We've been asked for a remote-controlled bomb disposal robot with an arm and a gripper, plus a small cart it can tow with the squad's radio jammer. The buyer is an integrator who fits out response vans for police squads. Nobody should have to walk up to a bag that hasn't been looked at and moved. Reckon on 20 a year.

Folded, the robot goes into a bay 900 long, 620 wide and 620 mm high, and two people lift it in, so 60 kg at most without the cart. It should do 3 km/h, climb 18 degrees alone and 10 with the loaded cart, and wade 130 mm of water on its own. The van charges at 24 V; we need 75 minutes at 150 W average. It has to lift 7 kg at 0.5 m ahead of the arm's first joint and 1.5 kg at 1.1 m, and take hold of things up to 90 mm thick. The operator sees ahead, behind and what the gripper does, and can zoom in on a suspect object. Radio has to reach 500 m; with the jammer on they'll work by cable. A stop must freeze everything, hold the load and keep the picture.

The jammer kit weighs 30 kg with its aerials. Its three boxes measure (length x width x height) 115 x 300 x 216, 105 x 304 x 196 and 110 x 254 x 198 mm. The four aerials have 94 mm magnetic feet, two of which must stand 650 mm or more off the ground. The integrator's own tools use the ISO 9409-1-31.5-4-M5 flange, and they want a spare connection on the deck and one at the wrist. We're a small metalworking shop: no moulds or press tools, and our tumbler takes nothing over 300 mm.

**Design reasoning**

**What the numbers ask for**

I plan on 51 kg for the robot and 97 kg for the loaded train. With rolling resistance at 5 % of weight, the robot needs 51 × 9.81 × (sin 18° + 0.05) ≈ 180 N on its slope. The train needs 97 × 9.81 × (sin 10° + 0.05) ≈ 213 N on its own. The arm's worst load is 7 kg held close in. At full stretch the limit is tipping, not strength.

**1. Six driven wheels, steered by skidding**

Four 214 mm tyres on the same 486 mm wheelbase would leave a 272 mm gap for a kerb to meet the belly, which is 54 mm up. A third pair cuts each gap to 29 mm. Rubber tracks would bridge it too, but one made to this length needs a mould, and tyres can be bought.

Each side has one 150 W gear motor with a brake, and two 06B chains join its three axles inside the dry hull. Six hub motors would need six drivers and six sealed cable exits.

- Thrust: 2 × 13 N m / 0.107 m = 243 N rated, against 213 N.
- Turning on the spot: the four outer wheels carry 334 N. At a friction of 0.7 they resist with 0.7 × 334 × 0.243 = 57 N m, which takes 57 / 0.46 × 0.107 = 13 N m a side. The peak is 22 N m.
- Chain pull at peak: 22 / 0.0229 = 960 N.

**2. A hull that stands in water**

The belly is one 3 mm sheet rolled up at both ends, so no seam crosses the bottom. The sides are 6 mm, thick enough to seat the axle housings. Below 130 mm the ways in are the axle seals, the hubs' keyways behind their sealing washers, the housings' O-rings, the housing screws, which get thread lock, and the lower edge of the towing eyes' holes, which have bonded seals. The tail camera and breather sit higher. Deck and lid close on gaskets squeezed from 1.5 to 1.2 mm.

**3. No turntable**

A turntable would be one more braked joint under the whole overhang, for a swing that the wheels already give. The arm stands on a fixed pedestal, held by two M8 studs with wing nuts and located by two dowels, so it lifts off without tools. The shoulder's 102 N m over the 60 mm from studs to front edge pulls about 850 N on each stud. With the arm level backward the lever is only 44 mm, and the pull about 1,160 N. A wing nut turned to 3 N m clamps 3 / (0.2 × 0.008) ≈ 1,900 N.

**4. Arm joints that fit inside the links**

The links are 580 and 415 mm, with 235 mm more to the jaw tips: 1,230 mm from the shoulder. With estimated masses of 3.7, 2.4 and 3.3 kg, the level arm makes 6.2 kg m at the shoulder. Adding 7 kg at 0.6 m gives 10.4 kg m, or 102 N m, an upper bound. The elbow's worst is 7 kg straight out: 7 × 0.635 + 2.4 × 0.2 + 3.3 × 0.415 = 6.3 kg m, or 62 N m.

A worm wheel of 60 mm would see 102 / 0.03 = 3.4 kN on a tooth or two. A strain wave gear shares the load over many teeth, so all three pitch joints have one. A motor set across the joint would stick out by its 136 mm. It lies in the tube instead and drives through mitre gears.

| Joint | Needs | Gear's rating | Motor gives, at 60 % efficiency | Brake holds |
|---|---|---|---|---|
| Shoulder | 102 N m | 140 | 1.45 × 160 × 0.6 = 139 | 0.1 × 23 × 160 = 368 |
| Elbow | 62 N m | 64 | 1.15 × 120 × 0.6 = 83 | 0.1 × 18 × 120 = 216 |
| Wrist pitch | about 15 N m | 64 | 30, on a smaller driver | 216 |

The upper arm is 60 × 40 × 2.5 box tube. 102 N m gives less than 20 MPa, even across its hand hole. Tripled at the hole's corners that is 60 MPa, and 6061-T6 yields at about 240.

**5. A wrist beside the forearm**

The roll and grip motors, with their cover, reach 171 mm behind the pitch axis. In line with the forearm they would push the load forward and add 7 × 0.17 × 9.81 = 12 N m at the elbow, which has 2 to spare. So the unit lies 62 mm to the left and runs back past the forearm.

The spindle ends in the ISO flange. An M6 screw pulls a rod that works two bell-crank links, and parallel links keep the jaws square over a 100 mm opening. 1,000 N on the rod gives 500 × 27 / 60 = 225 N a jaw. At a rubber friction of 0.5 that holds 225 N, against 69 N for 7 kg. The screw locks itself.

**6. Tipping sets the load chart**

Everything but the arm is about 42 kg, centred near the middle axle. It holds 42 × 0.243 = 10.2 kg m about the front wheels. The level arm uses 6.3, which leaves (10.2 − 6.3) / 1.24 ≈ 3 kg at the tips. The chart is 7 kg to 0.6 m, 4 kg to 0.85 m and 2 kg at full reach, on level ground and without the cart. With 7 kg at 0.6 m and no part of the arm further out, the front wheels see 7 × 0.61 + 3.7 × 0.3 + 5.7 × 0.61 = 8.9 kg m. With 4 kg at 0.85 m it can be 4 × 0.86 + 6.3 = 9.7, too close to 10.2 for estimated masses: the robot's weight and centre must be measured, and the chart cut if they fall short. The controller keeps to it by shoulder current and joint angles. Its board also has a tilt sensor, to cut reach on slopes by limits that must still be worked out before release.

**7. A cart that stands by itself**

A two-wheeled trailer would hang weight on the hitch and fall over when parked. This one has two fixed wheels and two castors, behind a rod-end hitch that tilts 24 degrees each way. It needs four rubber chocks, for both fixed wheels, front and back; without them 46 kg can roll away once unhitched on a slope. They aren't in the model yet, and the cart can't go out without them. The frame is welded steel tube. The antenna plate and shelf are steel as well, because the aerials hold by magnets. The plate's top is 755 mm up.

**8. Power, stop, sight and wiring**

- Two 12 V batteries in series, rated 12 Ah over two hours, hold 288 Wh. The duty takes 150 × 1.25 = 188 Wh, or 65 %. Ordinary 12 Ah blocks of this size are 0.5 kg lighter, but give little over 60 % at this current.
- The stop button opens the contactor and drops every brake, while the logic supply keeps video on. The drives stay off until the operator resets them. The console's stop and a lost link trip the same circuit, as nobody can reach that button beside a bomb. The console sends a coded signal ten times a second, by radio or cable, and its stop button ends it. After 0.5 s without the signal, a timer on the controller board drops two relays, whose contacts lie in series with the button's.
- Cameras: zoom on a pan and tilt head, one on a post, one over the gripper, one at the tail.
- The deck has a tether socket and a spare; the wrist has a capped spare.
- The arm's harness comes in three lengths that meet at plugs under screwed covers, so one length can be changed alone.

**Making twenty a year**

- Hull, lid, link covers: 5052 sheet, laser-cut, then bent and welded where needed. Axle seats and motor pilots are bored after welding, which would pull them out of line.
- Hubs, forks, cheeks, pedestal: milled 6061. Opposite trunnion seats in a hub are bored in one set-up.
- Links: sawn box tube, milled inside at the ends for the hubs' spigots.
- Shafts, trunnions, housings, rim halves: turned. Worm wheels and roll gears: hobbed.
- Gripper links: milled from heat-treated 42CrMo4.
- Edges that a hand meets: tumbled up to 300 mm, broken on the mill beyond that.
- Bought: motors, strain wave and mitre gears, bearings, seals, chains, tyres, castors, cameras, radios.

**Assembly and service**

1. Weld, bore and paint the hull; fit the drive motors.
2. Screw in six finished axle units, then chains and tensioner shoes.
3. Fit the tray with its boards, the batteries, deck and lid, then the wheels.
4. Build each joint motor with its pinion and slide it into its hub, and the hub into its tube.
5. Join the links, lay and plug the harness, close the upper arm.
6. Add the wrist unit, close the forearm, then clamp the arm to the deck.
7. Add camera head, post and beacon; couple the cart.

Charging goes through a capped deck socket, so the lid stays on. To lift it for repairs, first unscrew the short antenna behind it.

**Check against the brief**

- Bay: met. About 810 mm from the hitch bracket to the cable loop at the shoulder, 548 wide, about 550 high with the wrist tipped down.
- 60 kg: about 51 to 53 estimated; to be weighed. The lift by two people is missed, as the robot has no carrying handles. Each end of the hull must get a pair, inside the bay's length. Their place between towing eyes, hitch and tail camera has still to be worked out, and the lift tried. The model doesn't have them, and can't be released without them.
- 3 km/h: met on paper, 90 rpm × π × 0.214 m = 3.6 km/h.
- Slopes: met on paper, 243 N against 180 and 213. Grip on wet ground to be tested.
- Wading 130 mm: to be tested. The cart's floor is at 114 mm, so the jammer stays out of such water.
- 75 minutes: met on paper. The duty draws 150 / 24 = 6.25 A, close to the 6 A at which the batteries are rated, and takes 6.25 × 1.25 = 7.8 of their 12 Ah. To be tested, also in the cold and with aged batteries.
- Charging from the van: open. The deck socket feeds the batteries through the 5 A logic fuse, and a 24 V lead battery needs about 29 V to fill. The buyer must tell us whether the van has such a charger, kept below 5 A; a plain 24 V supply would need one added.
- 7 kg at 0.5 m, 1.5 kg at 1.1 m: met on paper, on level ground and with the weight at the jaws. The elbow is the tightest link. At 0.5 m, and not behind the shoulder, it bears at most (7 × 0.5 + 2.4 × 0.2 + 3.3 × 0.415) × 9.81 = 52 of 64 N m. Leant back with the forearm level it bears 62, which isn't safe to promise on estimated masses: forearm and wrist must be weighed, and the controller must bar that pose if they are over 12 % heavier.
- 90 mm objects: met, 100.
- Aerials at 650 mm: met, 755.
- Radio at 500 m: to be tested; the command radio is rated for 600, the video link is unproven. The operator's console and cable are not part of this design; whoever supplies the console must build in the signal of section 8 and the stop button that ends it.
- Views, spare connections: met without the cart. With it the view behind is missed, as the coupled cart blocks much of what the tail camera sees. The cart's rear needs a camera that takes over that line. Its place, its lead across the hitch and the socket that switches the line have still to be worked out. The model doesn't have this camera, and can't be released without it.
- Tool flange: the hole pattern is met, but the push rod stands 18 to 42 mm out of it, so a tool needs a hollow middle. For others the rod comes out with the gripper, and a turned plug, with an O-ring of the rod's size, must seal its bore. That plug has still to be drawn.
- Stop: met on paper, also from a distance, where the robot runs on for 1 m/s × 0.5 s = 0.5 m before its brakes drop; to be tested. Pan and tilt have no brakes and rely on their slow worms.

design.py (build123d, millimetres) builds the pieces and their assembly, and ends with product, the parts list, where each made piece names the folder of its shop programs. Its other words: bodies: what moves as one, the first standing still; joins: how the copies of a body hold; joints: a tree, each at 0 in the pose drawn; loops: pins that close a linkage; couples: gears, screws, belts and cables; rolls: how it runs on the floor; cables: drawn only; order: each copy with the way it comes from, and how far; show: about six seconds of the product at work; along: threaded on before the wire is fixed; yearly: how many are made in a year; spec: the ratings, loads, sizes and flows of such a product; drives: what moves each axis; tools: tool points with their payload; tolerances: datums, sizes and fits that matter, by piece. Part 1 of 7:

FILE: design.py
"""Six-wheeled bomb disposal robot with a three-link arm, a gripper, four cameras and a jammer cart."""
import math
from functools import cache
from types import SimpleNamespace

from build123d import *


UP, DOWN, AHEAD, BACK, LEFT, RIGHT = (0, 0, 1), (0, 0, -1), (1, 0, 0), (-1, 0, 0), (0, 1, 0), (0, -1, 0)
ON, UNDER = (Align.CENTER, Align.CENTER, Align.MIN), (Align.CENTER, Align.CENTER, Align.MAX)
ADD, CUT = Mode.ADD, Mode.SUBTRACT
FLIP = Rot(180, 0, 0)
PITCH = {2: 0.4, 2.5: 0.45, 3: 0.5, 4: 0.7, 5: 0.8, 6: 1, 8: 1.25, 10: 1.5, 12: 1.75}  # ISO 261 coarse threads
CLEAR = {2: 2.4, 2.5: 2.9, 3: 3.4, 4: 4.5, 5: 5.5, 6: 6.6, 8: 9, 10: 11, 12: 13.5}  # ISO 273 medium holes
CAP_HEAD = {2: 3.8, 2.5: 4.5, 3: 5.5, 4: 7, 5: 8.5, 6: 10, 8: 13}  # ISO 4762
HEXAGON = {3: (5.5, 2, 2.4), 4: (7, 2.8, 3.2), 5: (8, 3.5, 4.7), 6: (10, 4, 5.2), 8: (13, 5.3, 6.8), 10: (16, 6.4, 8.4), 12: (18, 7.5, 10.8)}  # across flats, head, nut
SUNK_HEAD = 2.24  # ISO 10642 head over thread diameter
LEAD_IN = 0.3  # chamfer on seats, spigots and shaft ends
EDGE_BREAK = 0.3  # of the cut edges of plates that a hand meets, which are drawn square
RING_GROOVE, RING_SEAT = (0.4, 1.1), 2.5  # snap rings: the groove's undercut and width, and its length with the land behind it


def at(x=0, y=0, z=0, way=UP):
    """A place whose z axis points along way: out of the work, as a screw's head does."""
    return Location(Plane((x, y, z), x_dir=UP if abs(way[0]) == 1 else AHEAD, z_dir=way))


def polar(r, angle):
    return r * math.cos(math.radians(angle)), r * math.sin(math.radians(angle))


def circle_of(r, n, z=0, first=0, way=UP):
    return [at(*polar(r, first + k * 360 / n), z, way) for k in range(n)]


def oblong(x0, x1, y0, y1, r=0):
    return [(x, y, r) if r else (x, y) for x, y in ((x0, y0), (x1, y0), (x1, y1), (x0, y1))]


def raised(places, by):
    return [place * Pos(0, 0, by) for place in places]


def side_frame(x, z, angle, way=RIGHT):
    """A frame on the robot's middle plane: x rises by angle from ahead, z points along way."""
    ahead, up = polar(1, angle)
    return Location(Plane((x, 0, z), x_dir=(ahead, 0, up), z_dir=way))


def point(frame, x=0, y=0, z=0):
    return [round(v, 3) for v in (frame * Pos(x, y, z)).position]


def heading(frame, x=0, y=0, z=1):
    return [round(v, 6) for v in (frame * Pos(x, y, z)).position - frame.position]

# Bought motors: (diameter, length) of each stage from the front, pilot, shaft with the height of its flat, (circle, thread, count) of screws
MOTORS = {
    "drive": {"body": [(52, 72), (50, 75), (45, 38)], "pilot": (32, 3), "shaft": (15, 24, 0), "screws": (40, 5, 4)},
    "joint": {"body": [(32, 36), (30, 68), (28, 32)], "pilot": (16, 2), "shaft": (6, 20, 0), "screws": (26, 3, 4)},
    "roll": {"body": [(26, 40), (25, 45), (22, 10)], "pilot": (13, 2), "shaft": (6, 20, 2.5), "screws": (20, 3, 2)},
    "small": {"body": [(22, 28), (21, 30), (19, 8)], "pilot": (12, 1), "shaft": (4, 19, 1.5), "screws": (18, 2, 2)},
    "head": {"body": [(22, 22), (16, 26), (15, 8)], "pilot": (12, 1), "shaft": (4, 19, 1.5), "screws": (18, 2, 2)},
}
MOTOR_PIN, MOTOR_PLUG = 14, (10, 5, 3)  # the cross hole in a joint motor's shaft; length, width and depth of the socket in a motor's tail
KEY, KEY_DEPTH, KEY_SHORT, KEY_MOTOR, KEY_HUB, KEY_LONG = 5, 3, 12, 18, 20, 32  # DIN 6885 keys
MOTOR_KEY = at(MOTORS["drive"]["shaft"][0] / 2, 0, MOTORS["drive"]["shaft"][1] - KEY_MOTOR / 2 - 0.5, AHEAD)
KEYWAY, KEYWAY_DEPTH = KEY + 0.05, 2.3  # in hubs, D10


def motor_screws(kind, z=0):
    circle, _, count = MOTORS[kind]["screws"]
    return circle_of(circle / 2, count, z, 45 if count == 4 else 0)


def motor_tail(kind):
    return at(z=-sum(length for _, length in MOTORS[kind]["body"]), way=DOWN)

# Hull: x ahead, y to the left, the origin on the floor under the middle axle
HULL_FRONT, HULL_REAR, HULL_HALF, HULL_LOW, DECK_TOP, NOSE_R = 292, -308, 160, 54, 192, 64
SIDE_T, BELLY_T, RIM_T, RIM_W, DECK_T = 6, 3, 6, 14, 5
GASKET_T, GASKET_GAP = 1.5, 1.2  # free, and squeezed
DECK_LOW = DECK_TOP - DECK_T
RIM_TOP = DECK_LOW - GASKET_GAP
RIM_LOW, FLOOR = RIM_TOP - RIM_T, HULL_LOW + BELLY_T
RIM_Y, POST_X = HULL_HALF - SIDE_T - 3, -104  # the camera post stands over the rim, so that the lid passes it, and its screws take the place of a deck screw
DECK_SCREWS = [at(x, side * RIM_Y, DECK_TOP) for side in (-1, 1) for x in range(-270, 271, 90) if side < 0 or abs(x - POST_X) > 45] + [at(x, y, DECK_TOP) for x in (HULL_FRONT - RIM_W / 2, HULL_REAR + RIM_W / 2) for y in (-60, 60)]
LID_REAR, LID_KNEE, LID_FRONT, LID_HALF, LID_TOP, LID_BROW, LID_T, LID_FLANGE, LID_FRAME_T = -198, 5, 121, 102, 246, 225, 2, 12, 3
LID_LOW = DECK_TOP + GASKET_GAP + LID_FRAME_T
LID_SCREWS = [at(x, side * (LID_HALF + 6.5), LID_LOW) for side in (-1, 1) for x in (-185, -110, -35, 55, 110)]  # a straight driver passes the pan drive
RADIO_X, RADIO_Z, RADIO_PITCH, RADIO = 86, 216, 48, (60, 44, 16)
RADIOS = [at(RADIO_X, side * (LID_HALF - LID_T), RADIO_Z, (0, side, 0)) for side in (-1, 1)]
RADIO_SCREWS = [place * Pos(x, 0, LID_T) for place in RADIOS for x in (-RADIO_PITCH / 2, RADIO_PITCH / 2)]
LID_SIDE_SCREWS = [at(x, side * LID_HALF, RADIO_Z, (0, side, 0)) for side in (-1, 1) for x in (-187, -43)]  # they shut the holes for a further unit's carrier
MICROPHONES, MICROPHONE_HOLE = [at(91, side * HULL_HALF, 163, (0, side, 0)) for side in (1, -1)], 20
EYES = [at(HULL_FRONT, y, 132, AHEAD) for y in (-122, 122)]
TAIL_CAMERA = at(HULL_REAR, 70, 155, BACK)
VENT, LID_VENT = at(HULL_REAR, -70, 165, BACK), at(LID_REAR, 30, LID_TOP - 18, BACK)  # the upper one lets the batteries' charging gas out
HITCH_X, HITCH_Z, HITCH_T, HITCH_HALF, HITCH_EYE = -425, 124, 5, 30, 30
HITCH, HITCH_PIN_D = Pos(HITCH_X, 0, HITCH_Z + HITCH_EYE / 2), 12
EYE_BALL, EYE_NECK, EYE_HEAD, EYE_W, EYE_SHANK, EYE_NUT, EYE_NUT_T = 28, 15, 36, 12, 56, 30, 6  # a wide-angle rod end that tilts 30 degrees every way
HITCH_SCREWS = [at(HULL_REAR - HITCH_T, y, z, BACK) for y in (-18, 18) for z in (148, 166)]
SEALED_HOLES, BONDED_SEAL = [place * Pos(0, 0, -BELLY_T) * FLIP for place in EYES + raised(HITCH_SCREWS, -HITCH_T)], (6.7, 11, 1)
# What stands on the deck
BEACON_SOCKET, HEAD_SOCKET, ARM_SOCKET, SPARE_SOCKET = at(-233, -133, DECK_TOP), at(27, -133, DECK_TOP), at(156, -60, DECK_TOP), at(152, -100, DECK_TOP)
CHARGING_SOCKET = at(146, -128, DECK_TOP)
POST_SOCKET, TETHER_SOCKET, SENSOR_SOCKET = at(-48, 139, DECK_TOP), at(-250, 20, DECK_TOP), at(172, 8, DECK_TOP)
STOP_BUTTON, KEY_SWITCH = at(-245, 115, DECK_TOP), at(-245, 65, DECK_TOP)
TOGGLE, WHIP, STUB = at(114, -135, DECK_TOP), at(265, -142, DECK_TOP), at(265, 142, DECK_TOP)
REAR_WHIP, REAR_WHIP_FOOT = at(-219, 48, DECK_TOP), 64  # behind the lid, beside the stowed forearm
SMA, SMA_PITCH, ARM_SOCKET_D = 6.35, round(25.4 / 36, 3), 22  # SMA coaxial sockets, 1/4-36 UNS
COAX_SOCKETS = [WHIP, STUB, REAR_WHIP]
SMALL_SOCKETS, LARGE_SOCKETS = [BEACON_SOCKET, SPARE_SOCKET, POST_SOCKET], [HEAD_SOCKET, TETHER_SOCKET]
STUD_X, STUD_Y, DOWEL_Y, BEAM_T = 232, 117, 88, 8
STUDS, ARM_DOWELS = [at(STUD_X, y, DECK_TOP) for y in (-STUD_Y, STUD_Y)], [at(STUD_X, y, DECK_TOP) for y in (-DOWEL_Y, DOWEL_Y)]
MOUNT_SCREWS = [at(x, -139, DECK_LOW, DOWN) for x in (-140, -126)]
POST_SCREWS = [at(POST_X + x, RIM_Y, DECK_TOP) for x in (-19, 19)]
BEACON_SCREWS = [at(x, -116, DECK_LOW, DOWN) for x in (-286, -268)]
MOUNT_SEAL = (5.7, 10, 1)  # a bonded seal under the head of each screw of the head's and the beacon's mount

# Wheels and their drive; an axle's frame has z outward from the hull's side
TYRE_R, TYRE_W, TRACK, LUGS, BEAD_R, RIM_HALF, RIM_WALL = 107, 88, 460, 24, 43, 33, 3
CHAIN_PITCH, CHAIN_LINKS, SPROCKET_TEETH, ROLLER, CHAIN_H, SPROCKET_L, SPROCKET_T = 9.525, 66, 15, 6.35, 8.26, 18, 5.3  # ISO 606 06B-1
AXLE_PITCH = (CHAIN_LINKS - SPROCKET_TEETH) * CHAIN_PITCH / 2
SPROCKET_R = CHAIN_PITCH / 2 / math.sin(math.pi / SPROCKET_TEETH)
WHEEL_Z = TRACK / 2 - HULL_HALF
B6004, AXLE_SEAL, AXLE_D, AXLE_BEARINGS = (20, 42, 12), (30, 42, 7), 15, (-4, 24)
SEAL_TRACK = (25, AXLE_SEAL[0], 20.5)  # a hardened and ground ring, pressed on the hub's neck (p6), on which the seal's lips run
HOUSING_D, HOUSING_END, HOUSING_FLANGE, HUB_T, HUB_PILOT = 50, 46, 6, 8, 26
CLIP_Z, CLIP_T = AXLE_BEARINGS[1] + B6004[2], 1.75  # DIN 472 42 x 1.75
LANES, COUPLING_D, COUPLING_HUB, COUPLING_DISC = (-14, -14 - SPROCKET_L), 36, 18, 6
AXLE_END, MOTOR_Z, MOTOR_PLATE_T = LANES[1] - COUPLING_HUB + 0.5, -81, 5  # both shafts stop short of the coupling's disc
MOTOR_PILOT = MOTORS["drive"]["pilot"][0] + 0.05
AXLE_KEY, HUB_KEY = at(AXLE_D / 2, 0, LANES[1], AHEAD), at(AXLE_D / 2, 0, 55, AHEAD)
SIDES = [Rot(0, 0, turn) * at(0, HULL_HALF, TYRE_R, LEFT) for turn in (0, 180)]  # left, right: x points to the driven axle
STATIONS = [side * Pos(k * AXLE_PITCH, 0, 0) for side in SIDES for k in (1, 0, -1)]
AXLES = [place * Rot(0, 0, -90 + (0 if k % 3 == 1 else 180 / SPROCKET_TEETH)) for k, place in enumerate(STATIONS)]
WHEELS = [place * Pos(0, 0, WHEEL_Z) for place in AXLES]
HOUSING_SCREWS = circle_of(33, 4, HOUSING_FLANGE, 45)
WHEEL_BOLTS, RIM_SCREWS = circle_of(30, 4, RIM_WALL), circle_of(22, 4, RIM_WALL, 45)
VALVE = Rot(0, 0, 45) * at(BEAD_R, 0, 15, AHEAD)
SPROCKETS = [AXLES[3 * side + k] * Pos(0, 0, LANES[lane]) * FLIP for side in (0, 1) for k, lane in ((0, 0), (1, 0), (1, 1), (2, 1))]
CHAINS = [side * Rot(0, 0, -90) * Pos(0, 0, LANES[lane] - SPROCKET_T / 2) * Rot(180 * lane, 0, 0) for side in SIDES for lane in (0, 1)]
# A shoe on a swinging arm presses each chain's upper run down by as much as 28, which takes up 6.4 of its length
SHOE_D, SHOE_L, SHOE_PIN, SHOE_ARM, SHOE_ARM_T, SHOE_CLAMP, SHOE_SWING = 20, 30, 12, 60, 5, 24, 28
SHOE_Z = TYRE_R + SPROCKET_R + CHAIN_H / 2 + SHOE_D / 2
SHOES = [at(k * AXLE_PITCH / 2, side * (HULL_HALF - SIDE_T - SHOE_ARM_T), SHOE_Z, (0, -side, 0)) for side in (1, -1) for k in (1, -1)]
SHOE_ARMS = [at(*(shoe * Pos(-SHOE_ARM, 0, -SHOE_ARM_T / 2)).position, RIGHT) for shoe in SHOES]
SHOE_SCREWS = [Pos(-SHOE_ARM, 0, z) * shoe for shoe in SHOES for z in (0, SHOE_CLAMP)]
COUPLING_Z = LANES[1] - COUPLING_HUB - COUPLING_DISC / 2
COUPLING_SCREWS = [at(COUPLING_D / 2, 0, COUPLING_Z + side * (COUPLING_HUB + COUPLING_DISC) / 2, AHEAD) for side in (1, -1)]
DRIVEN = [AXLES[0], AXLES[3]]
MOTOR_FRAMES = [STATIONS[k] * Pos(0, 0, MOTOR_Z) for k in (0, 3)]
STRUT_D, STRUT_L, STRUTS = 14, -MOTOR_Z - MOTOR_PLATE_T - SIDE_T, [frame * Pos(x, -42, MOTOR_PLATE_T) for frame in MOTOR_FRAMES for x in (-27, 27)]
TRAY_FEET, FOOT_H = [at(x, y, FLOOR) for x in (-152, 152) for y in (-70, 70)], 10

# Equipment tray, batteries and boards
TRAY_LOW, TRAY_T, TRAY_HALF_L, TRAY_LIP = FLOOR + FOOT_H, 2, 161, 22
TRAY_TOP = TRAY_LOW + TRAY_T
BATTERY, BATTERY_X, TERMINAL_Y = (151, 98, 95), -64, 28  # 12 V 12 Ah block; foam round the bay takes blocks of up to 154 x 99.5
CLAMP_PILLAR_L, CLAMP_T, PAD_T, PILLAR_SLEEVE_D = 100, 5, 3, 14
TRAY_HALF, CLAMP_REACH = BATTERY[1] + PAD_T + TRAY_T, (BATTERY[0] + PILLAR_SLEEVE_D) / 2
BATTERY_STRIPS = [at(BATTERY_X, side * (TRAY_HALF - TRAY_T), TRAY_TOP + 12, (0, -side, 0)) for side in (-1, 1)]
BATTERIES = [Pos(BATTERY_X, side * (BATTERY[1] / 2 + 0.1), TRAY_TOP) for side in (-1, 1)]
CLAMP_PILLARS = [place * Pos(x, 0, 0) * Rot(0, 0, 30) for place in BATTERIES for x in (-CLAMP_REACH, CLAMP_REACH)]
BOARD, BOARD_T, BOARD_HOLES = (116, 88), 1.6, [(x, y) for x in (-53, 53) for y in (-39, 39)]
STACKS = [Pos(85, y, TRAY_TOP) for y in (-50, 50)]
STACK_PILLARS = (8, 20)  # under the lowest board, and between boards
LEVELS = [STACK_PILLARS[0] + k * (STACK_PILLARS[1] + BOARD_T) for k in range(4)]
SWITCH_PLATE_T = 2
LOGIC_FUSE, MAIN_FUSE, CONTACTOR, SUPPLY_BLOCK = [STACKS[0] * Pos(x, 0, LEVELS[-1] + SWITCH_PLATE_T) for x in (-44, -21, 10, 42)]
SWITCHGEAR = [LOGIC_FUSE, MAIN_FUSE, CONTACTOR, SUPPLY_BLOCK]
SUPPLY_PLUG, OUTPUT_PLUG, SIGNAL_PLUG, BUS_PLUG, SAFETY_PLUG = (50, -20), (50, 12), (18, 38), (-26, 38), (-20, -38)  # on the boards
UNIT_EARS = [at(0, y, 3) for y in (-22, 22)]


def stack_places(k, z):
    return [STACKS[k] * Pos(x, y, z) for x, y in BOARD_HOLES]

# Arm
SHOULDER_X, SHOULDER_Z, UPPER_L, FORE_L = 252, 281, 580, 415
UPPER_ANGLE, FORE_ANGLE, WRIST_ANGLE = 135, 7, -18
UPPER_TUBE, FORE_TUBE, TUBE_WALL, TUBE_R = (60, 40), (58, 50), 2.5, 3  # depth, width
UPPER = side_frame(SHOULDER_X, SHOULDER_Z, UPPER_ANGLE)
ELBOW_X, _, ELBOW_Z = (UPPER * Pos(UPPER_L, 0, 0)).position
FORE = side_frame(ELBOW_X, ELBOW_Z, FORE_ANGLE)
WRIST_X, _, WRIST_Z = (FORE * Pos(FORE_L, 0, 0)).position
WRIST = side_frame(WRIST_X, WRIST_Z, WRIST_ANGLE)
BASE_REAR, BASE_FRONT, BASE_HALF, BASE_T, CLAMP_RING_H = 188, 292, 135, 10, 13
BASE_TOP, PEDESTAL_TOP = DECK_TOP + BASE_T, 230
PEDESTAL_REAR, PEDESTAL_FRONT, PEDESTAL_HALF, PEDESTAL_LEAN, PEDESTAL_TAPER = 192, 282, 98, 6, 20
CHEEK_IN, CHEEK_RING, CHEEK_DOWEL = 28, 76, 6
CHEEK = [(-52, -51), (22, -51), (22, -42, 9), (44, -18), (44, 18), (19, 44), (-52, 44, 3)]  # ahead, up
CHEEK_BOLTS, CHEEK_DOWELS = [(x, y) for x in (-42, 12) for y in (35, 47)], [(x, 41) for x in (-31, 1)]
BOX_Y, BOX_MOUTH, BOX, GLAND = 4, 12, (31, 24, 14), (16, 10, 7)  # cable boxes on the links: length, width, height
BOX_SLOT, BOX_SCREWS = oblong(-13.5, 6.5, -8, 8, 3), [at(11.5, y, 0) for y in (-8.5, 8.5)]
UPPER_BOXES = [UPPER * Pos(x, BOX_Y, UPPER_TUBE[1] / 2) * Rot(0, 0, turn) for x, turn in ((124, 180), (319, 0))]  # the cable leaves toward a box's +x
FORE_BOXES = [FORE * Pos(x, BOX_Y, FORE_TUBE[1] / 2) * Rot(0, 0, turn) for x, turn in ((64, 180), (338, 0))]
SENSOR_GLAND = UPPER * Pos(508, 12.5, UPPER_TUBE[1] / 2)  # set toward the link's back, so that the forearm folds past it
FORK_END, FORK_TONGUE, FORK_SLOT_END = 47, 4, 172
# A welded bulkhead parts the slot into which the upper arm folds from the forearm's dry room; its slope sheds water, and a weep hole at the wrist hub lets condensate out
BULKHEAD_X, BULKHEAD_KNEE, BULKHEAD_T, BULKHEAD_PLAY = 110, -5, 2, 0.15
BULKHEAD_LINE = [(BULKHEAD_X, FORE_TUBE[0] / 2 - TUBE_WALL - BULKHEAD_PLAY), (BULKHEAD_X, BULKHEAD_KNEE), (FORK_SLOT_END + 1, TUBE_WALL - FORE_TUBE[0] / 2 + BULKHEAD_PLAY)]
LOOM_ENTRY, LOOM_WINDOW = at(BULKHEAD_X, 13, 2, BACK), (20, 10)  # the window passes the loom coupling's plug
# A screwed cover on each link shuts the hand hole over its plugs: (from, to, half width)
LINK_COVER_T, UPPER_COVER, FORE_COVER = 2, (225, 490, 16), (FORK_END, 370, 28)
UPPER_HAND_HOLE, FORE_HAND_HOLE = oblong(237, 365, -11, 11, 6), [(122, -6, 4), (151, -17, 6), (225, -17, 6), (225, 5, 6), (122, 5, 4)]
UPPER_FACE, FORE_FACE = at(0, -UPPER_TUBE[0] / 2, 0, RIGHT), at(z=FORE_TUBE[1] / 2)
UPPER_COVER_SCREWS = [at(x) for x in (231, 372, 428, 484)]
FORE_COVER_SCREWS = [at(x, y) for y in (-23, 23) for x in range(90, 315, 56)] + [at(x, 10) for x in (158, 248)]
LOOM_COUPLING, LOOM_SCREWS = (58, 18, 8), [at(x, 0, 0, DOWN) for x in (-25, 25)]
LOOM_COUPLINGS = [UPPER * Pos(269, 0, UPPER_TUBE[1] / 2 - TUBE_WALL) * Rot(0, 0, -20) * FLIP, FORE * Pos(165, 14, TUBE_WALL - FORE_TUBE[1] / 2)]

# Worm stage of the camera head
MODULE, WORM_D, WORM_LEAD, WORM_HALF, BACKLASH, WHEEL_FACE = 0.7, 8.4, 2.2, 7.7, 0.04, 7
HELIX = math.degrees(math.atan(WORM_LEAD / math.pi / WORM_D))
WORM_START, WORM_GAP = -4.5 * WORM_LEAD, WORM_LEAD / 2 + BACKLASH - 2.5 * MODULE * math.tan(math.radians(20))  # where its groove begins, and its width at the root
HEAD_TEETH, WORM_BAR, NOSE = 60, 10.5, -12
WORM_CENTRES = (WORM_D + MODULE * HEAD_TEETH / math.cos(math.radians(HELIX))) / 2
HOME_SWITCH, HOME_MAGNET = (3.9, 14), (3, 2)  # a Hall switch finds the zero of roll, pan and tilt

# The three pitch joints: gear motor with brake, mitre gears, strain wave gear; a joint's frame has x toward its motor and z toward its gear
MITRE_TEETH, MITRE_FACE, MITRE_BACKLASH, MITRE_HUB = 20, 4.5, 0.06, 16  # module 1
MITRE_FRONT, MITRE_PIN, MITRE_BACK, SHIM, CROSS_PIN = 7.5, 14, 17, (6.1, 8, 0.5), (2, 12)  # from the point where the axes meet
MITRE_BEARING = MITRE_BACK + SHIM[2]
TUBE_END, SPIGOT_END, FLANGE_T = 44, 74, 6
SEAT_WALL, SEAT_R, SPIGOT_PLAY, SPIGOT_LEAD = TUBE_WALL - 0.3, 4.2, 0.05, 0.8  # the tubes' ends are milled inside to take the hubs' spigots, which go in with sealant
B685, B686, B688, B6807, B6901, B6804 = (5, 11, 5), (6, 13, 5), (8, 16, 5), (35, 47, 7), (12, 24, 6), (20, 32, 7)
INPUT_HALF, HUB_BORE, GEAR_BORE, GEAR_BORE_END, SLEEVE_COLLAR, SLEEVE_TAIL, SENSOR_T, MAGNET = 11, 16, 22, 5.8, 25, 18, 4.5, (6, 2.5)


def wave_size(half, bearing, outside, width, circle, screw, pitch_d, boss, bore, out_circle, out_screw, cup, ratio):
    """Catalogue sizes of a strain wave cup set, and the heights that they give the joint."""
    s = SimpleNamespace(**locals())
    s.top, s.boss_t = half + 11, round(0.084 * pitch_d, 1)
    s.seat = s.top + cup
    s.spline_top = s.seat + width
    s.drum_end = s.spline_top + 2
    s.cap_top, s.ring_top = s.drum_end + 5, s.top + s.boss_t + 2
    s.out_holes = circle_of(out_circle / 2, 8, 0, 22.5)
    s.out_screws, s.short_screws = s.out_holes[1:7], s.out_holes[::7]  # the two over the pinion end in the trunnion
    s.out_length, s.short_length, s.dowel, s.dowel_depth = 30, 16, out_screw - 1, 9.5
    s.dowels = circle_of(bearing[0] / 2 - s.dowel + 0.5, 2, 0, 90)
    ring = circle_of(circle / 2, 12, 0, 15)
    s.cap_screws, s.spline_screws = ring[::3], [p for k, p in enumerate(ring) if k % 3]
    return s


WAVE = {25: wave_size(20, (50, 65, 7), 85, 10, 75, 4, 63.5, 40, 20, 30, 6, 22, 160), 20: wave_size(14, (40, 52, 7), 70, 7.5, 62, 3, 50.8, 32, 16, 24, 5, 21.3, 120)}
BIG, SMALL = WAVE[25], WAVE[20]
JOINT_SIZES = [BIG, SMALL, SMALL]
HUBS = [side_frame(SHOULDER_X, SHOULDER_Z, UPPER_ANGLE, LEFT), side_frame(ELBOW_X, ELBOW_Z, UPPER_ANGLE + 180, LEFT), side_frame(WRIST_X, WRIST_Z, FORE_ANGLE + 180)]
FORKS = [side_frame(SHOULDER_X, SHOULDER_Z, 0, LEFT), side_frame(ELBOW_X, ELBOW_Z, FORE_ANGLE, LEFT), WRIST]
JOINTS = list(zip(HUBS, FORKS, JOINT_SIZES))
JOINT_DRIVE = Location(Plane((0, 0, 0), x_dir=LEFT, z_dir=AHEAD))
JOINT_DRIVES = [hub * JOINT_DRIVE for hub in HUBS]
JOINT_PINIONS = [place * Rot(0, 0, 180 / MITRE_TEETH) for place in JOINT_DRIVES]
MITRES = [place for hub, pinion in zip(HUBS, JOINT_PINIONS) for place in (hub * FLIP, pinion)]
MOTOR_FACE, MOTOR_SCREW_SUNK = SPIGOT_END + FLANGE_T, 3.3
WEEP_HOLE = at(FORE_L - MOTOR_FACE + 2.5, -FORE_TUBE[0] / 2, 0, RIGHT)
GEAR_PIN, SHAFT_PIN = (at(-CROSS_PIN[1] / 2, 0, z, AHEAD) for z in (MITRE_PIN, MOTOR_FACE - MOTOR_PIN))
PIN_ACCESS = 5  # a hole across the pinion's sleeve: the punch drives the motor's pin from one side, and the anvil backs the shaft from the other
JOINT_MOTORS = [place * Pos(0, 0, MOTOR_FACE) * FLIP for place in JOINT_DRIVES]
IDLE_SCREWS = [at(*polar(14.5, angle)) for angle in (60, 120, 240, 300)]
FLANGE_SCREWS = [at(x, 0, MOTOR_FACE) for x in (-20.5, 20.5)]
SENSOR_SCREWS = [at(x, 0, 0) for x in (-11, 11)]
SENSOR_DRUM_D, SENSOR_DRUM_L = 60, 17
DRUM_SCREWS = circle_of((B6807[1] + FORE_TUBE[0]) / 4, 3, FORE_TUBE[1] / 2 + SENSOR_DRUM_L - 3, 90)
PALE_CAP = (88, 5, 66, 13)  # flange diameter and height, dome diameter and height
SENSOR_SEATS = [BIG.drum_end + PALE_CAP[3] - 7, SMALL.top + 9, SMALL.top + 9]
SENSORS = [fork * Pos(0, 0, -z) * Rot(0, 0, turn) for fork, z, turn in zip(FORKS, SENSOR_SEATS, (0, 0, 90))]
WRIST_FORK_END, WRIST_PAD, CROWN = 51, 36, 3
BODY_SCREWS, WIRE_WAY, WIRE_D = [(-22, -18), (22, -18), (41, -10)], (44.5, -1.5), 8
SLEEVE_BORE, WRIST_COUPLING = 7, (6.4, 22)  # either half of the wrist's coupling passes sleeves, ways and grommet


def hub_screws(depth, stations):
    return [at(x, side * depth / 2, z, (0, side, 0)) for side in (-1, 1) for x in stations for z in (-10, 10)]


HUB_SCREWS = [hub_screws(UPPER_TUBE[0], (52, 66)), hub_screws(UPPER_TUBE[0], (56,)), hub_screws(FORE_TUBE[0], (53,))]
SHOULDER_CLIP, CLIP_REACH = Pos(SHOULDER_X - 7, -50, SHOULDER_Z + CHEEK[-1][1]) * Rot(0, 0, -90), 6
HARNESS, WRIST_HARNESS, LOOM, WRIST_LOOM = 10, 8, 5, 4  # 39 and 22 cores; inside the links they lie flat, in a glued shrink sleeve; 16 thin cores in the wrist unit
BASE_BOLTS = [at(SHOULDER_X + x, side * y, DECK_TOP, DOWN) for side in (-1, 1) for x, y in CHEEK_BOLTS]
PEDESTAL_DOWELS = [at(SHOULDER_X + x, side * y, PEDESTAL_TOP) for side in (-1, 1) for x, y in CHEEK_DOWELS]

# Wrist unit beside the forearm's tip. GRIPPER has x along the jaws and z up; ROLL has z along the jaws and x up
UNIT_RISE, UNIT_R = 21, 26
GRIPPER = WRIST * Pos(0, UNIT_RISE, -WRIST_PAD - UNIT_R) * Rot(-90, 0, 0)
ALONG = at(way=AHEAD)
ROLL = GRIPPER * ALONG
BODY_REAR, BODY_FRONT, BODY_LOW, BODY_FLANGE, COLLAR_END = -31, 58, -46, 12, 68
CASE_TOP, CASE_LOW, CASE_R, CASE_FLOOR, CASE_REAR, COVER_END, COVER_T = 32, -48, 14, -38, -56, -168, 2
ROLL_TEETH, PINION_TEETH, ROLL_FACE, ROLL_BACKLASH = 44, 20, (-49, -39), 0.08  # module 1
PINION = Pos(-(ROLL_TEETH + PINION_TEETH) / 2, 0, 0)
PINION_SEAT = PINION * at(z=CASE_FLOOR, way=DOWN)  # a bearing in the gear case carries the pinion's nose, and two thirds of the load on its teeth
PLATE_REAR = CASE_REAR - 6
ROLL_MOTOR = PINION * Pos(0, 0, PLATE_REAR) * Rot(0, 0, 90)
ROLL_BEARINGS = (BODY_REAR + 2, BODY_FRONT - B6804[2])
ROLL_KEY = at(B6804[0] / 2, 0, -42, AHEAD)
SPINDLE_END, TOOL_FACE, TOOL_D, TOOL_PILOT, TOOL_PILOT_DEPTH = -61, 77, 40, 20, 3.5  # ISO 9409-1-31.5-4-M5
TOOL_SCREWS, TOOL_DOWEL = circle_of(15.75, 4, TOOL_FACE, 45), at(15.75, 0, TOOL_FACE)
B6000, THRUST_D, THRUST_END, GRIP_MOTOR_Z = (10, 26, 8), 36, -73, -93
COLLAR_SCREWS, CASE_SCREWS, CUP_SCREWS = circle_of(22.5, 4, 0, 45), circle_of(20, 4, CASE_FLOOR, 45, DOWN), circle_of(15.5, 3, 0, 60, DOWN)
PLATE_SCREWS = [at(x, side * y, 0, DOWN) for x, y in ((25, 14), (-38, 18)) for side in (-1, 1)]
FOAM_T, FOAM_GAP, SEAL_WASHER = 3, 2, (3.2, 7, 0.5)  # the closed-cell gaskets of wrist cover and plug box, free and squeezed
COVER_LUG_X, COVER_LUG_H = -12, 6
COVER_SCREWS = [at(COVER_LUG_X, side * UNIT_R, PLATE_REAR - 2, (0, side, 0)) for side in (-1, 1)]
TEST_SCREW = at(13, UNIT_R, -145, LEFT)  # shuts the hole by which the wrist is tested for leaks
COVER_HOLES = [*COVER_SCREWS, TEST_SCREW]
WIRE_RUN = (WIRE_WAY[1] - UNIT_RISE, 18.5)
# The grip motor's lead is wound loosely round it, between a tie on each motor: half a turn of roll either way changes the coil's radius from 13.8 to 16.4
GRIP_LEAD, COIL_R, COIL_TURNS, COIL_PITCH, COIL_START, TIE_W = 2.5, 15, 6, 3.5, -134, 2.5
GRIP_TIE, ROLL_TIE = Pos(0, 0, -149) * Rot(0, 0, 90), PINION * Pos(0, 0, -101) * Rot(0, 0, 60)
PINION_SCREW, GRIP_SET_SCREW, LOCK_SCREW = at(7, 0, -52.3, AHEAD), at(6, 0, -81, AHEAD), at(0, THRUST_D / 2, -59, LEFT)
ROLL_HOME, ROLL_MAGNET = at(23.5, 0, CASE_REAR, DOWN), at(THRUST_D / 2 - 0.2, 0, -59, AHEAD)
# Each jaw hangs between four parallel links, two above and two below
PIVOT_X, DRIVE_Y, GUIDE_Y, LINK_L, SHUT, OPEN, LINK_LOW, LINK_T = 101, 27, 40, 60, -19.5, 30, 6.1, 5.8
PIVOT_D, PIVOT_HALF, E_CLIP = 5, 12, (4, 9, 0.7, 3.4)  # DIN 6799 4
LEVER_ANGLE = -90 - (SHUT + OPEN) / 2
ROD_TRAVEL = 2 * DRIVE_Y * math.tan(math.radians((OPEN - SHUT) / 2))
ROD_SQUEEZE = 1  # the rod can draw back so far past shut, to take up the play and spring of the links
ROD_PIN = PIVOT_X - ROD_TRAVEL / 2
ROD_NOSE = ROD_PIN + 6
ROD_REAR, BASE_FACE, JAW_HEEL, JAW_TIP, JAW_HALF, JAW_T = -52, TOOL_FACE + 5, 166, 235, 19, 11
# An O-ring on the push rod runs in the reamed mouth of the spindle, and shuts the wrist toward the gripper
ROD_RING, ROD_RING_Z, ROD_GROOVE_D, ROD_GROOVE_W = (8, 1.5), 40, 8.1, 2
RING_BORE, RING_BORE_END, RING_LEAD_IN, RING_LEAD_ANGLE = 10.5, 35, 1, 30
JAW_FACE, JAW_PAD_T, JAW_PAD_L = 1.55, 1.5, 34
THRUST_FRONT = THRUST_END + B6000[2]
GRIP_THREAD = (THRUST_FRONT + RING_SEAT + 3, ROD_REAR + ROD_TRAVEL + 10)
HALVES = [GRIPPER, GRIPPER * FLIP]
DRIVE_LINKS = [half * Pos(PIVOT_X, DRIVE_Y, 0) * Rot(0, 0, SHUT) for half in HALVES]
GUIDE_LINKS = [half * Pos(PIVOT_X, y, 0) * Rot(0, 0, SHUT) * turn for half in HALVES for y, turn in ((DRIVE_Y, FLIP), (GUIDE_Y, Location()), (GUIDE_Y, FLIP))]
LINK_PINS = [GRIPPER * Pos(PIVOT_X, side * y, 0) * Rot(0, 0, side * SHUT) * Pos(x, 0, 0) for side in (1, -1) for y in (DRIVE_Y, GUIDE_Y) for x in (0, LINK_L)]
E_CLIPS = [pin * Pos(0, 0, -PIVOT_HALF - E_CLIP[2] - 0.025) * Rot(0, 0, 180 * (k % 2 == 0)) for k, pin in enumerate(LINK_PINS)]
# Wrist camera and plug box
BRACKET_X, BRACKET_TOP, BRACKET_T, CAMERA_DIP = -25, 70, 2.5, 16
BRACKET_SCREWS = [at(-44, y, CASE_TOP) for y in (-6, 6)]
WRIST_CAMERA = Pos(BRACKET_X, 0, BRACKET_TOP) * Rot(0, CAMERA_DIP, 0) * Pos(28, 0, 0)
PLUG_BOX, PLUG_BOX_TOP = (38, 66, -18, 20), SMALL.cap_top + CROWN
PLUG_LEDGE = PLUG_BOX[1] - 6  # the lid seats on the front wall beyond it
PLUG_POCKET = oblong(PLUG_BOX[0] + 2, PLUG_LEDGE - 2, PLUG_BOX[2] + 2, PLUG_BOX[3] - 2, 3.5)
WRIST_SOCKETS = [at(PLUG_BOX[1], y, 50, AHEAD) for y in (10, -8)]
LEAD_HOLE, COUPLING_PROUD = at(*WIRE_WAY, WRIST_PAD), 9  # the wrist's coupling is mated above the box, and pushed back into this hole in a slit sleeve
LID_SCREW, HARNESS_GROMMET = at(63, 1, PLUG_BOX_TOP), at(49, PLUG_BOX[2], 54, RIGHT)

# Pan and tilt head. A drive's frame has x toward its motor and z toward its flange
PAN = Pos(-104, -153, 272)
TILT = Location(Plane((-135, -163, 447), x_dir=DOWN, z_dir=LEFT))
HEAD_DRIVES, HEAD_AXES = [PAN, TILT], [PAN, TILT * FLIP]
HEAD_WORM, HEAD_END, HEAD_POCKET, B6800 = Pos(0, WORM_CENTRES, 0) * JOINT_DRIVE, 46, 45, (10, 19, 5)
HEAD_WORMS = [axis * HEAD_WORM for axis in HEAD_AXES]
HEAD_MOTORS = [place * Pos(0, 0, HEAD_END + FLANGE_T) * FLIP for place in HEAD_WORMS]
HOME_WAYS, HOME_POCKETS = [at(-9, y, 4) for y in (9, -9)], [at(*polar(16.5, angle), WHEEL_FACE / 2) for angle in (76, -76)]  # of pan and tilt: beside the worm, and in the wheel
HOME_SWITCHES = [*[worm * way for worm, way in zip(HEAD_WORMS, HOME_WAYS)], ROLL * ROLL_HOME]
HOME_MAGNETS = [*[drive * pocket for drive, pocket in zip(HEAD_DRIVES, HOME_POCKETS)], ROLL * ROLL_MAGNET]
MOTOR_TAILS = [*[place * motor_tail("joint") for place in JOINT_MOTORS], *[place * Rot(0, 0, 90) * motor_tail("head") for place in HEAD_MOTORS],
               ROLL * ROLL_MOTOR * motor_tail("roll"), ROLL * Pos(0, 0, GRIP_MOTOR_Z) * Rot(0, 0, 90) * motor_tail("small")]
HEAD_LOW, HEAD_TOP, HEAD_FLANGE, HEAD_BEARINGS, HEAD_COVER_T = -15, 31, 38, (-11, 21), 3
HEAD_SEAL = (15, 21, 3)  # a lip seal, flush with the case's face; covers, flanges and plates are bedded in sealant
OUTPUT_SCREWS = circle_of(13.5, 4, HEAD_FLANGE - 6, 45, DOWN)
MOTOR_BOLTS, ACCESS = [at(19.5, 9, 0), at(-19.5, -9, 0)], at(24, 0, HEAD_END - 7, AHEAD)
PAN_OUTLINE = [(-25, -26, 2), (25, -26, 2), (25, 35, 2), (-25, 35, 2)]
PAN_SCREWS = [at(x, y, HEAD_LOW, DOWN) for x in (-20, 20) for y in (-20, 29.5)]
TILT_OUTLINE = [(-29, -40, 2), (29, -40), (29, 27, 27), (-29, 27, 27)]
TILT_SCREWS = [at(x, y, HEAD_LOW, DOWN) for x in (-24, 24) for y in (-14, -35)]
TUBE_START, COLUMN, COLUMN_FOOT_H, MOTOR_TUBE_END = HEAD_END + FLANGE_T + 4, 28, 14, 137
COLUMN_END = TILT.position.Z - PAN.position.Z - HEAD_FLANGE - COLUMN_FOOT_H
COLUMN_SOCKET = at(-COLUMN / 2 - 8, 0, 87, BACK)
CAP_GROMMETS, FOOT_GROMMET = [at(0, side * 16, 6, (0, side, 0)) for side in (-1, 1)], at(25, 0, -50, AHEAD)
HEAD_GROMMETS = [*[HEAD_WORMS[0] * Pos(0, 0, MOTOR_TUBE_END) * place for place in CAP_GROMMETS], PAN * FOOT_GROMMET]
HEAD_LEAD, PAN_CORES = 5, 3  # the head's cable over its jacket, and the 14 loose PTFE cores of 0.7 that twist in the pan shaft
MOUNT_BOLTS = [at(-146, -140, z, BACK) for z in (215, 231)]
# Main camera, about the middle of its floor
CAMERA = Pos(-142, -78, 362)
CAMERA_HALF, CAMERA_W, CAMERA_H, CAMERA_WALL, CAMERA_R, LENS_Z, BEZEL_T = 73, 80, 100, 3, 6, 52, 14
CAMERA_PLAY = 0.3  # of its ends in the drawn tube, filled with sealant
HOOD_T, HOOD_LOW, HOOD_FRONT, CRADLE_T = 1.5, 42, 128, 4
HOOD_SCREWS = [at(x, side * CAMERA_W / 2, 54, (0, side, 0)) for x in (5 - CAMERA_HALF, CAMERA_HALF - 5) for side in (-1, 1)]
CAMERA_SCREW = at(5 - CAMERA_HALF, -CAMERA_W / 2, HOOD_LOW - 5, RIGHT)  # keeps the back in the case while the hood is off
FLOOR_SCREWS = [at(x, 0, 0, DOWN) for x in (30, -5)]
CAMERA_GLAND, LAMP = at(-CAMERA_HALF - 3, -17, 20, BACK), Pos(106, 0, CAMERA_H + HOOD_T)
LAMP_OUTLET = at(-26, 20, 6, LEFT)
LAMP_GLAND, LAMP_TERMINAL, CAMERA_LEAD = at(-CAMERA_HALF - 3, 17, 20, BACK), Pos(-54, 0, CAMERA_WALL), 5  # each lead has a gland of its own, and they meet at a terminal inside
# Second camera post and beacon
POST_TOP, POST_TIE_Z, POST_BALL_X, BULLET = 413, 375, 22, Pos(POST_X + 22, RIM_Y, 458)
BEACON, BEACON_D, CUP_H = Pos(-296, -125, 232), 80, 43
STALK_SCREWS = [at(-276, -134, z, RIGHT) for z in (211, 223)]
BEACON_GROMMET = at(BEACON_D / 2, 0, 20, AHEAD)
CUP_BOLTS, BEACON_BOLTS = [at(x, -3, 0) for x in (13, 27)], [at(0, y, 0, DOWN) for y in (-26, 26)]

# Cart: x ahead, the origin on the floor under the hitch
CART_YAW = -17
CART = Pos(HITCH_X, 0, 0) * Rot(0, 0, CART_YAW)
CART_WHEEL_R, CART_TYRE_W, CART_RIM_R, CART_HUB, CART_TRACK, REAR_X, FRONT_X = 80, 48, 54, 54, 440, -797, -397.5
BAR, BAR_WALL, BAR_HALF, PIPE, PIPE_WALL, PIPE_BEND = 25, 2, 190, 20, 1.5, 30
BASE_Z, BASE_Y, RAIL_Z, RAIL_Y, RAIL_REAR, RAIL_FRONT, RAIL_END_Y = CART_WHEEL_R + BAR / 2 + PIPE / 2, 160, 307, 180, -837, -345, 62
DIP_REAR, DIP_FRONT, RAIL_GAP, RIB_GRIP = -620, -504, 110, 0.5
CASTOR_X, CASTOR_Y, CASTOR_TOP, CASTOR_TRAIL, CASTOR_BRACKET_T = -248, 220, 195, 44, 5
CASTOR_BOLTS = [at(x, y, 0) for x in (-38, 38) for y in (-30, 30)]
CASTORS = [CART * Pos(CASTOR_X, side * CASTOR_Y, CASTOR_TOP) for side in (-1, 1)]
FORK_FRAMES = [place * Rot(0, 0, -CART_YAW) for place in CASTORS]
CASTOR_AXLES = [place * at(-CASTOR_TRAIL, 0, CART_WHEEL_R - CASTOR_TOP, RIGHT) for place in FORK_FRAMES]
REAR_AXLES = [CART * at(REAR_X, side * CART_TRACK / 2, CART_WHEEL_R, (0, side, 0)) for side in (-1, 1)]
CART_WHEELS = REAR_AXLES + CASTOR_AXLES
CART_FLOOR_T = 1.5
CART_FLOOR = BASE_Z + PIPE / 2 + CART_FLOOR_T
TOW_PIVOT = at(-366, 0, 112, RIGHT)
TOW_REACH = Vector(0, 0, HITCH.position.Z) - TOW_PIVOT.position
TOW_RISE, DRAWBAR_COLLAR = math.degrees(math.atan2(TOW_REACH.Z, TOW_REACH.X)), 4
DRAWBAR_L = TOW_REACH.length - EYE_NUT - EYE_NUT_T - DRAWBAR_COLLAR
DRAWBAR = CART * TOW_PIVOT * Rot(0, 0, TOW_RISE)
TOW_EYE = DRAWBAR * at(TOW_REACH.length, 0, 0, BACK)  # z along its shank
LEAD_LUG, LEAD_LUG_T, LEAD_LUG_H = DRAWBAR * at(DRAWBAR_L - 28, BAR / 2, 0, BACK), 4, 22
PARKING_SOCKET = LEAD_LUG * Pos(0, LEAD_LUG_H, 0)
# Its load: (rear, front, half width, height) of the two jammer units and their battery
JAMMER, AMPLIFIER, JAMMER_BATTERY = (-783, -668, 150, 216), (-625, -520, 152, 196), (-512, -408, 125, 198)
LOAD = [JAMMER, AMPLIFIER, JAMMER_BATTERY]
LOAD_SCREWS = [at((x0 + x1) / 2, y, CART_FLOOR, DOWN) for x0, x1, _, _ in LOAD for y in (-100, 100)]
POWER_SOCKET = (16, 14)
BATTERY_OUTLETS = [at(x, JAMMER_BATTERY[2], z, LEFT) for x, z in ((-470, 140), (-470, 260))]
AMPLIFIER_INLET, JAMMER_INLET = at(AMPLIFIER[1], 140, 140, AHEAD), at(JAMMER[1], 140, 319, AHEAD)
CARRY_REAR, CARRY_FRONT, CARRY_TOP, CARRY_T = -629, -420, 366, 3
CARRY_HOLES = [(-592, 133), (-574, 133), (-556, 133), (-560, 147), (-560, 298), (-430, 336), (-430, 352)]
CARRY_SCREWS = [at(x, side * (AMPLIFIER[2] + CARRY_T), z, (0, side, 0)) for side in (-1, 1) for x, z in CARRY_HOLES]
MAST_X, MAST_D, MAST_FOOT, MAST_TOP, MAST_PLATE_Z, COLLAR_Z, SHELF_T = -408, 22, 331, 860, 752, 690, 3
CROSSBAR_Z, SHELF_Z = 344, CART_FLOOR + JAMMER[3]
THUMB_SCREWS = [at(MAST_X - MAST_D / 2, y, CROSSBAR_Z, AHEAD) for y in (-38, 42)]
SHELF_SCREWS = [at(-725, y, SHELF_Z + SHELF_T) for y in (-70, 70)]
STAY_D, STAY_SPREAD, STAY_REACH, STAY_LOW = 16, 29, (42, 310), 352  # the stays stand in upright planes through the mast

STAY_SLOPE = math.degrees(math.atan2(COLLAR_Z - STAY_LOW, STAY_REACH[1] - STAY_REACH[0]))
STAY_L = math.hypot(COLLAR_Z - STAY_LOW, STAY_REACH[1] - STAY_REACH[0])
STAY_PLANES = [Pos(MAST_X, 0, 0) * Rot(0, 0, -side * STAY_SPREAD) for side in (-1, 1)]
STAY_BOLTS = [plane * at(-reach, side * 3, z, (0, side, 0)) for plane, side in zip(STAY_PLANES, (-1, 1)) for reach, z in zip(STAY_REACH, (COLLAR_Z, STAY_LOW))]
STAYS = [CART * plane * at(-STAY_REACH[0], side * (3 + STAY_D / 2), COLLAR_Z, RIGHT) * Rot(0, 0, 180 + STAY_SLOPE) for plane, side in zip(STAY_PLANES, (-1, 1))]
STAY_ENDS = [stay * end for stay in STAYS for end in (at(-9, 0, 0, BACK), at(STAY_L + 9, 0, 0, AHEAD))]
PIPE_ENDS = [CART * end for side in (-1, 1) for end in (at(RAIL_REAR, side * RAIL_GAP, RAIL_Z, (0, -side, 0)), at(FRONT_X + BAR / 2, side * BASE_Y, BASE_Z, AHEAD))]
BAR_ENDS = [*[CART * at(RAIL_FRONT, side * BAR_HALF, CASTOR_TOP - BAR / 2, (0, side, 0)) for side in (-1, 1)], DRAWBAR * at(-13, 0, 0, BACK)]
ANTENNAS = [Pos(MAST_X, -73, MAST_PLATE_Z + SHELF_T), Pos(MAST_X, 73, MAST_PLATE_Z + SHELF_T), Pos(-750, -185, SHELF_Z + SHELF_T) * Rot(0, 0, 180), Pos(-705, 220, SHELF_Z + SHELF_T)]
ANTENNA_BASE_H, ANTENNA_LEAD = 62, Rot(0, 0, -30) * at(47, 0, 24, AHEAD)


# ---- Features that many pieces share; each works on the part being built ----
def turned(*section, mode=ADD, place=Location()):
    """Revolves a half section of (radius, z) corners about z; a third number rounds that corner."""
    with BuildSketch(Plane(place * Location(Plane.XZ)), mode=Mode.PRIVATE) as half:
        add(outline(*section))
    revolve(half.sketch, Axis(place), mode=mode)


def outline(*corners):
    """A face through (x, y) corners; a third number rounds that corner."""
    points = [c[:2] for c in corners]
    if sum(a[0] * b[1] - a[1] * b[0] for a, b in zip(points, points[1:] + points[:1])) < 0:
        points.reverse()
    face = Face(Wire.make_polygon([(*p, 0) for p in points]))
    for x, y, r in (c for c in corners if len(c) == 3):
        face = face.fillet_2d(r, [face.vertices().sort_by_distance((x, y, 0))[0]])
    return face


def prism(corners, z0, z1, mode=ADD, plane=Plane.XY):
    """Extrudes an outline from z0 to z1 along the plane's normal."""
    extrude(plane.offset(z0) * outline(*corners), z1 - z0, dir=plane.z_dir, mode=mode)


def block(x0, x1, y0, y1, z0, z1, r=0, mode=ADD):
    prism(oblong(x0, x1, y0, y1, r), z0, z1, mode)


def boss(d, z0, z1, place=Location(), mode=ADD):
    with Locations(place * Pos(0, 0, min(z0, z1))):
        Cylinder(d / 2, abs(z1 - z0), align=ON, mode=mode)


def drill(places, d, depth):
    with Locations(*places):
        Cylinder(d / 2, depth, align=UNDER, mode=CUT)


def seat(places, d, depth, lead_in=LEAD_IN):
    """A bored or reamed seat with a lead-in at its mouth."""
    drill(places, d, depth)
    with Locations(*places):
        Cone(d / 2, d / 2 + lead_in, lead_in, align=UNDER, mode=CUT)


def tap(places, m, engaged):
    """A blind thread for a screw that enters so far: the tap runs on by 1.5 pitches, and its drill by 2 more."""
    drill(places, m, engaged + 1.5 * PITCH[m])
    drill(places, round((m - PITCH[m]) * 20) / 20, engaged + 3.5 * PITCH[m])


def countersink(places, m, depth):
    drill(places, CLEAR[m], depth)
    with Locations(*places):
        Cone(m / 2, SUNK_HEAD * m / 2, (SUNK_HEAD - 1) * m / 2, align=UNDER, mode=CUT)


def counterbore(places, m, depth, sunk):
    drill(places, CLEAR[m], depth)
    drill(places, CAP_HEAD[m] + (0.5 if m < 4 else 1), sunk)


def steps(*runs, c=LEAD_IN):
    """The outside of a shaft from (diameter, z0, z1) runs in rising z, each outer corner chamfered."""
    corners = []
    for k, (d, z0, z1) in enumerate(runs):
        before, after = runs[k - 1][0] if k else 0, runs[k + 1][0] if k + 1 < len(runs) else 0
        corners += [(d / 2 - c, z0), (d / 2, z0 + c)] if d - before > 3 * c else [(d / 2, z0)]
        corners += [(d / 2, z1 - c), (d / 2 - c, z1)] if d - after > 3 * c else [(d / 2, z1)]
    return corners


def shaft(*runs, c=LEAD_IN, place=Location()):
    turned((0, runs[0][1]), *steps(*runs, c=c), (0, runs[-1][2]), place=place)


def keyway(place, width, length, depth):
    """A round-ended slot along the place's x."""
    with BuildSketch(Plane(place), mode=Mode.PRIVATE) as slot:
        SlotOverall(length, width)
    extrude(slot.sketch, -depth, mode=CUT)


def hexagon(flats, z0, z1, place=Location(), mode=ADD):
    prism([polar(flats / math.sqrt(3), 60 * k) for k in range(6)], z0, z1, mode, Plane(place))


def sheet_section(corners, t, r):
    """The section of a sheet t thick, lying to the left of a line of corners, bent with inside radius r."""
    ways = [(Vector(b) - Vector(a)).normalized() for a, b in zip(corners, corners[1:])]
    normals = [Vector(-w.Y, w.X) for w in ways]
    near, far = [corners[0]], [tuple(Vector(corners[0]) + normals[0] * t)[:2]]
    for corner, a, b in zip(corners[1:], normals, normals[1:]):
        turns_left = a.cross(b).Z > 0
        near.append((*corner, r + t if turns_left else r))
        far.append((*tuple(Vector(corner) + (a + b) * (t / (1 + a.dot(b))))[:2], r if turns_left else r + t))
    return near + [corners[-1], tuple(Vector(corners[-1]) + normals[-1] * t)[:2]] + far[::-1]


def gear_face(module, teeth, backlash, helix=0):
    """Involute teeth of 20 degrees, with a tooth centred on +x."""
    pitch_r = module * teeth / 2 / math.cos(math.radians(helix))
    base, root, tip = pitch_r * math.cos(math.radians(20)), pitch_r - 1.25 * module, pitch_r + module
    involute = lambda r: math.tan(math.acos(min(1, base / r))) - math.acos(min(1, base / r))
    half = lambda r: math.degrees(math.pi / 2 / teeth - backlash / 2 / pitch_r + involute(pitch_r) - involute(r))
    start = max(root, base)
    edges = []
    for k in range(teeth):
        a, b = k * 360 / teeth, (k + 1) * 360 / teeth
        flank = lambda middle, side: [Vector(polar(r, middle + side * half(r))) for r in (start, (start + tip) / 2, tip)]
        rise, fall = flank(a, -1), flank(a, 1)[::-1]
        gap = [fall[-1], *([Vector(polar(root, a + half(start))), Vector(polar(root, b - half(start)))] if root < base else []), flank(b, -1)[0]]
        edges += [Edge.make_three_point_arc(*rise), Edge.make_line(rise[-1], fall[0]), Edge.make_three_point_arc(*fall), *map(Edge.make_line, gap, gap[1:])]
    return Face(Wire(edges))


# ---- Standard parts ----
@cache
def make_cap_screw(m, length):  # ISO 4762
    with BuildPart() as screw:
        shaft((m, -length, 0), (CAP_HEAD[m], 0, m), c=0.1 * m)
        hexagon(0.8 * m, 0.45 * m, m, mode=CUT)
    return screw.part


@cache
def make_button_screw(m, length):  # ISO 7380
    head = 10.5 if m == 6 else 1.9 * m
    with BuildPart() as screw:
        turned((0, -length), (0.4 * m, -length), (m / 2, 0.1 * m - length), (m / 2, 0), (head / 2, 0), (head / 2, 0.09 * m), (0.4 * head, 0.35 * m), (0.22 * head, 0.55 * m), (0, 0.55 * m))
        hexagon(0.62 * m, 0.2 * m, m, mode=CUT)
    return screw.part
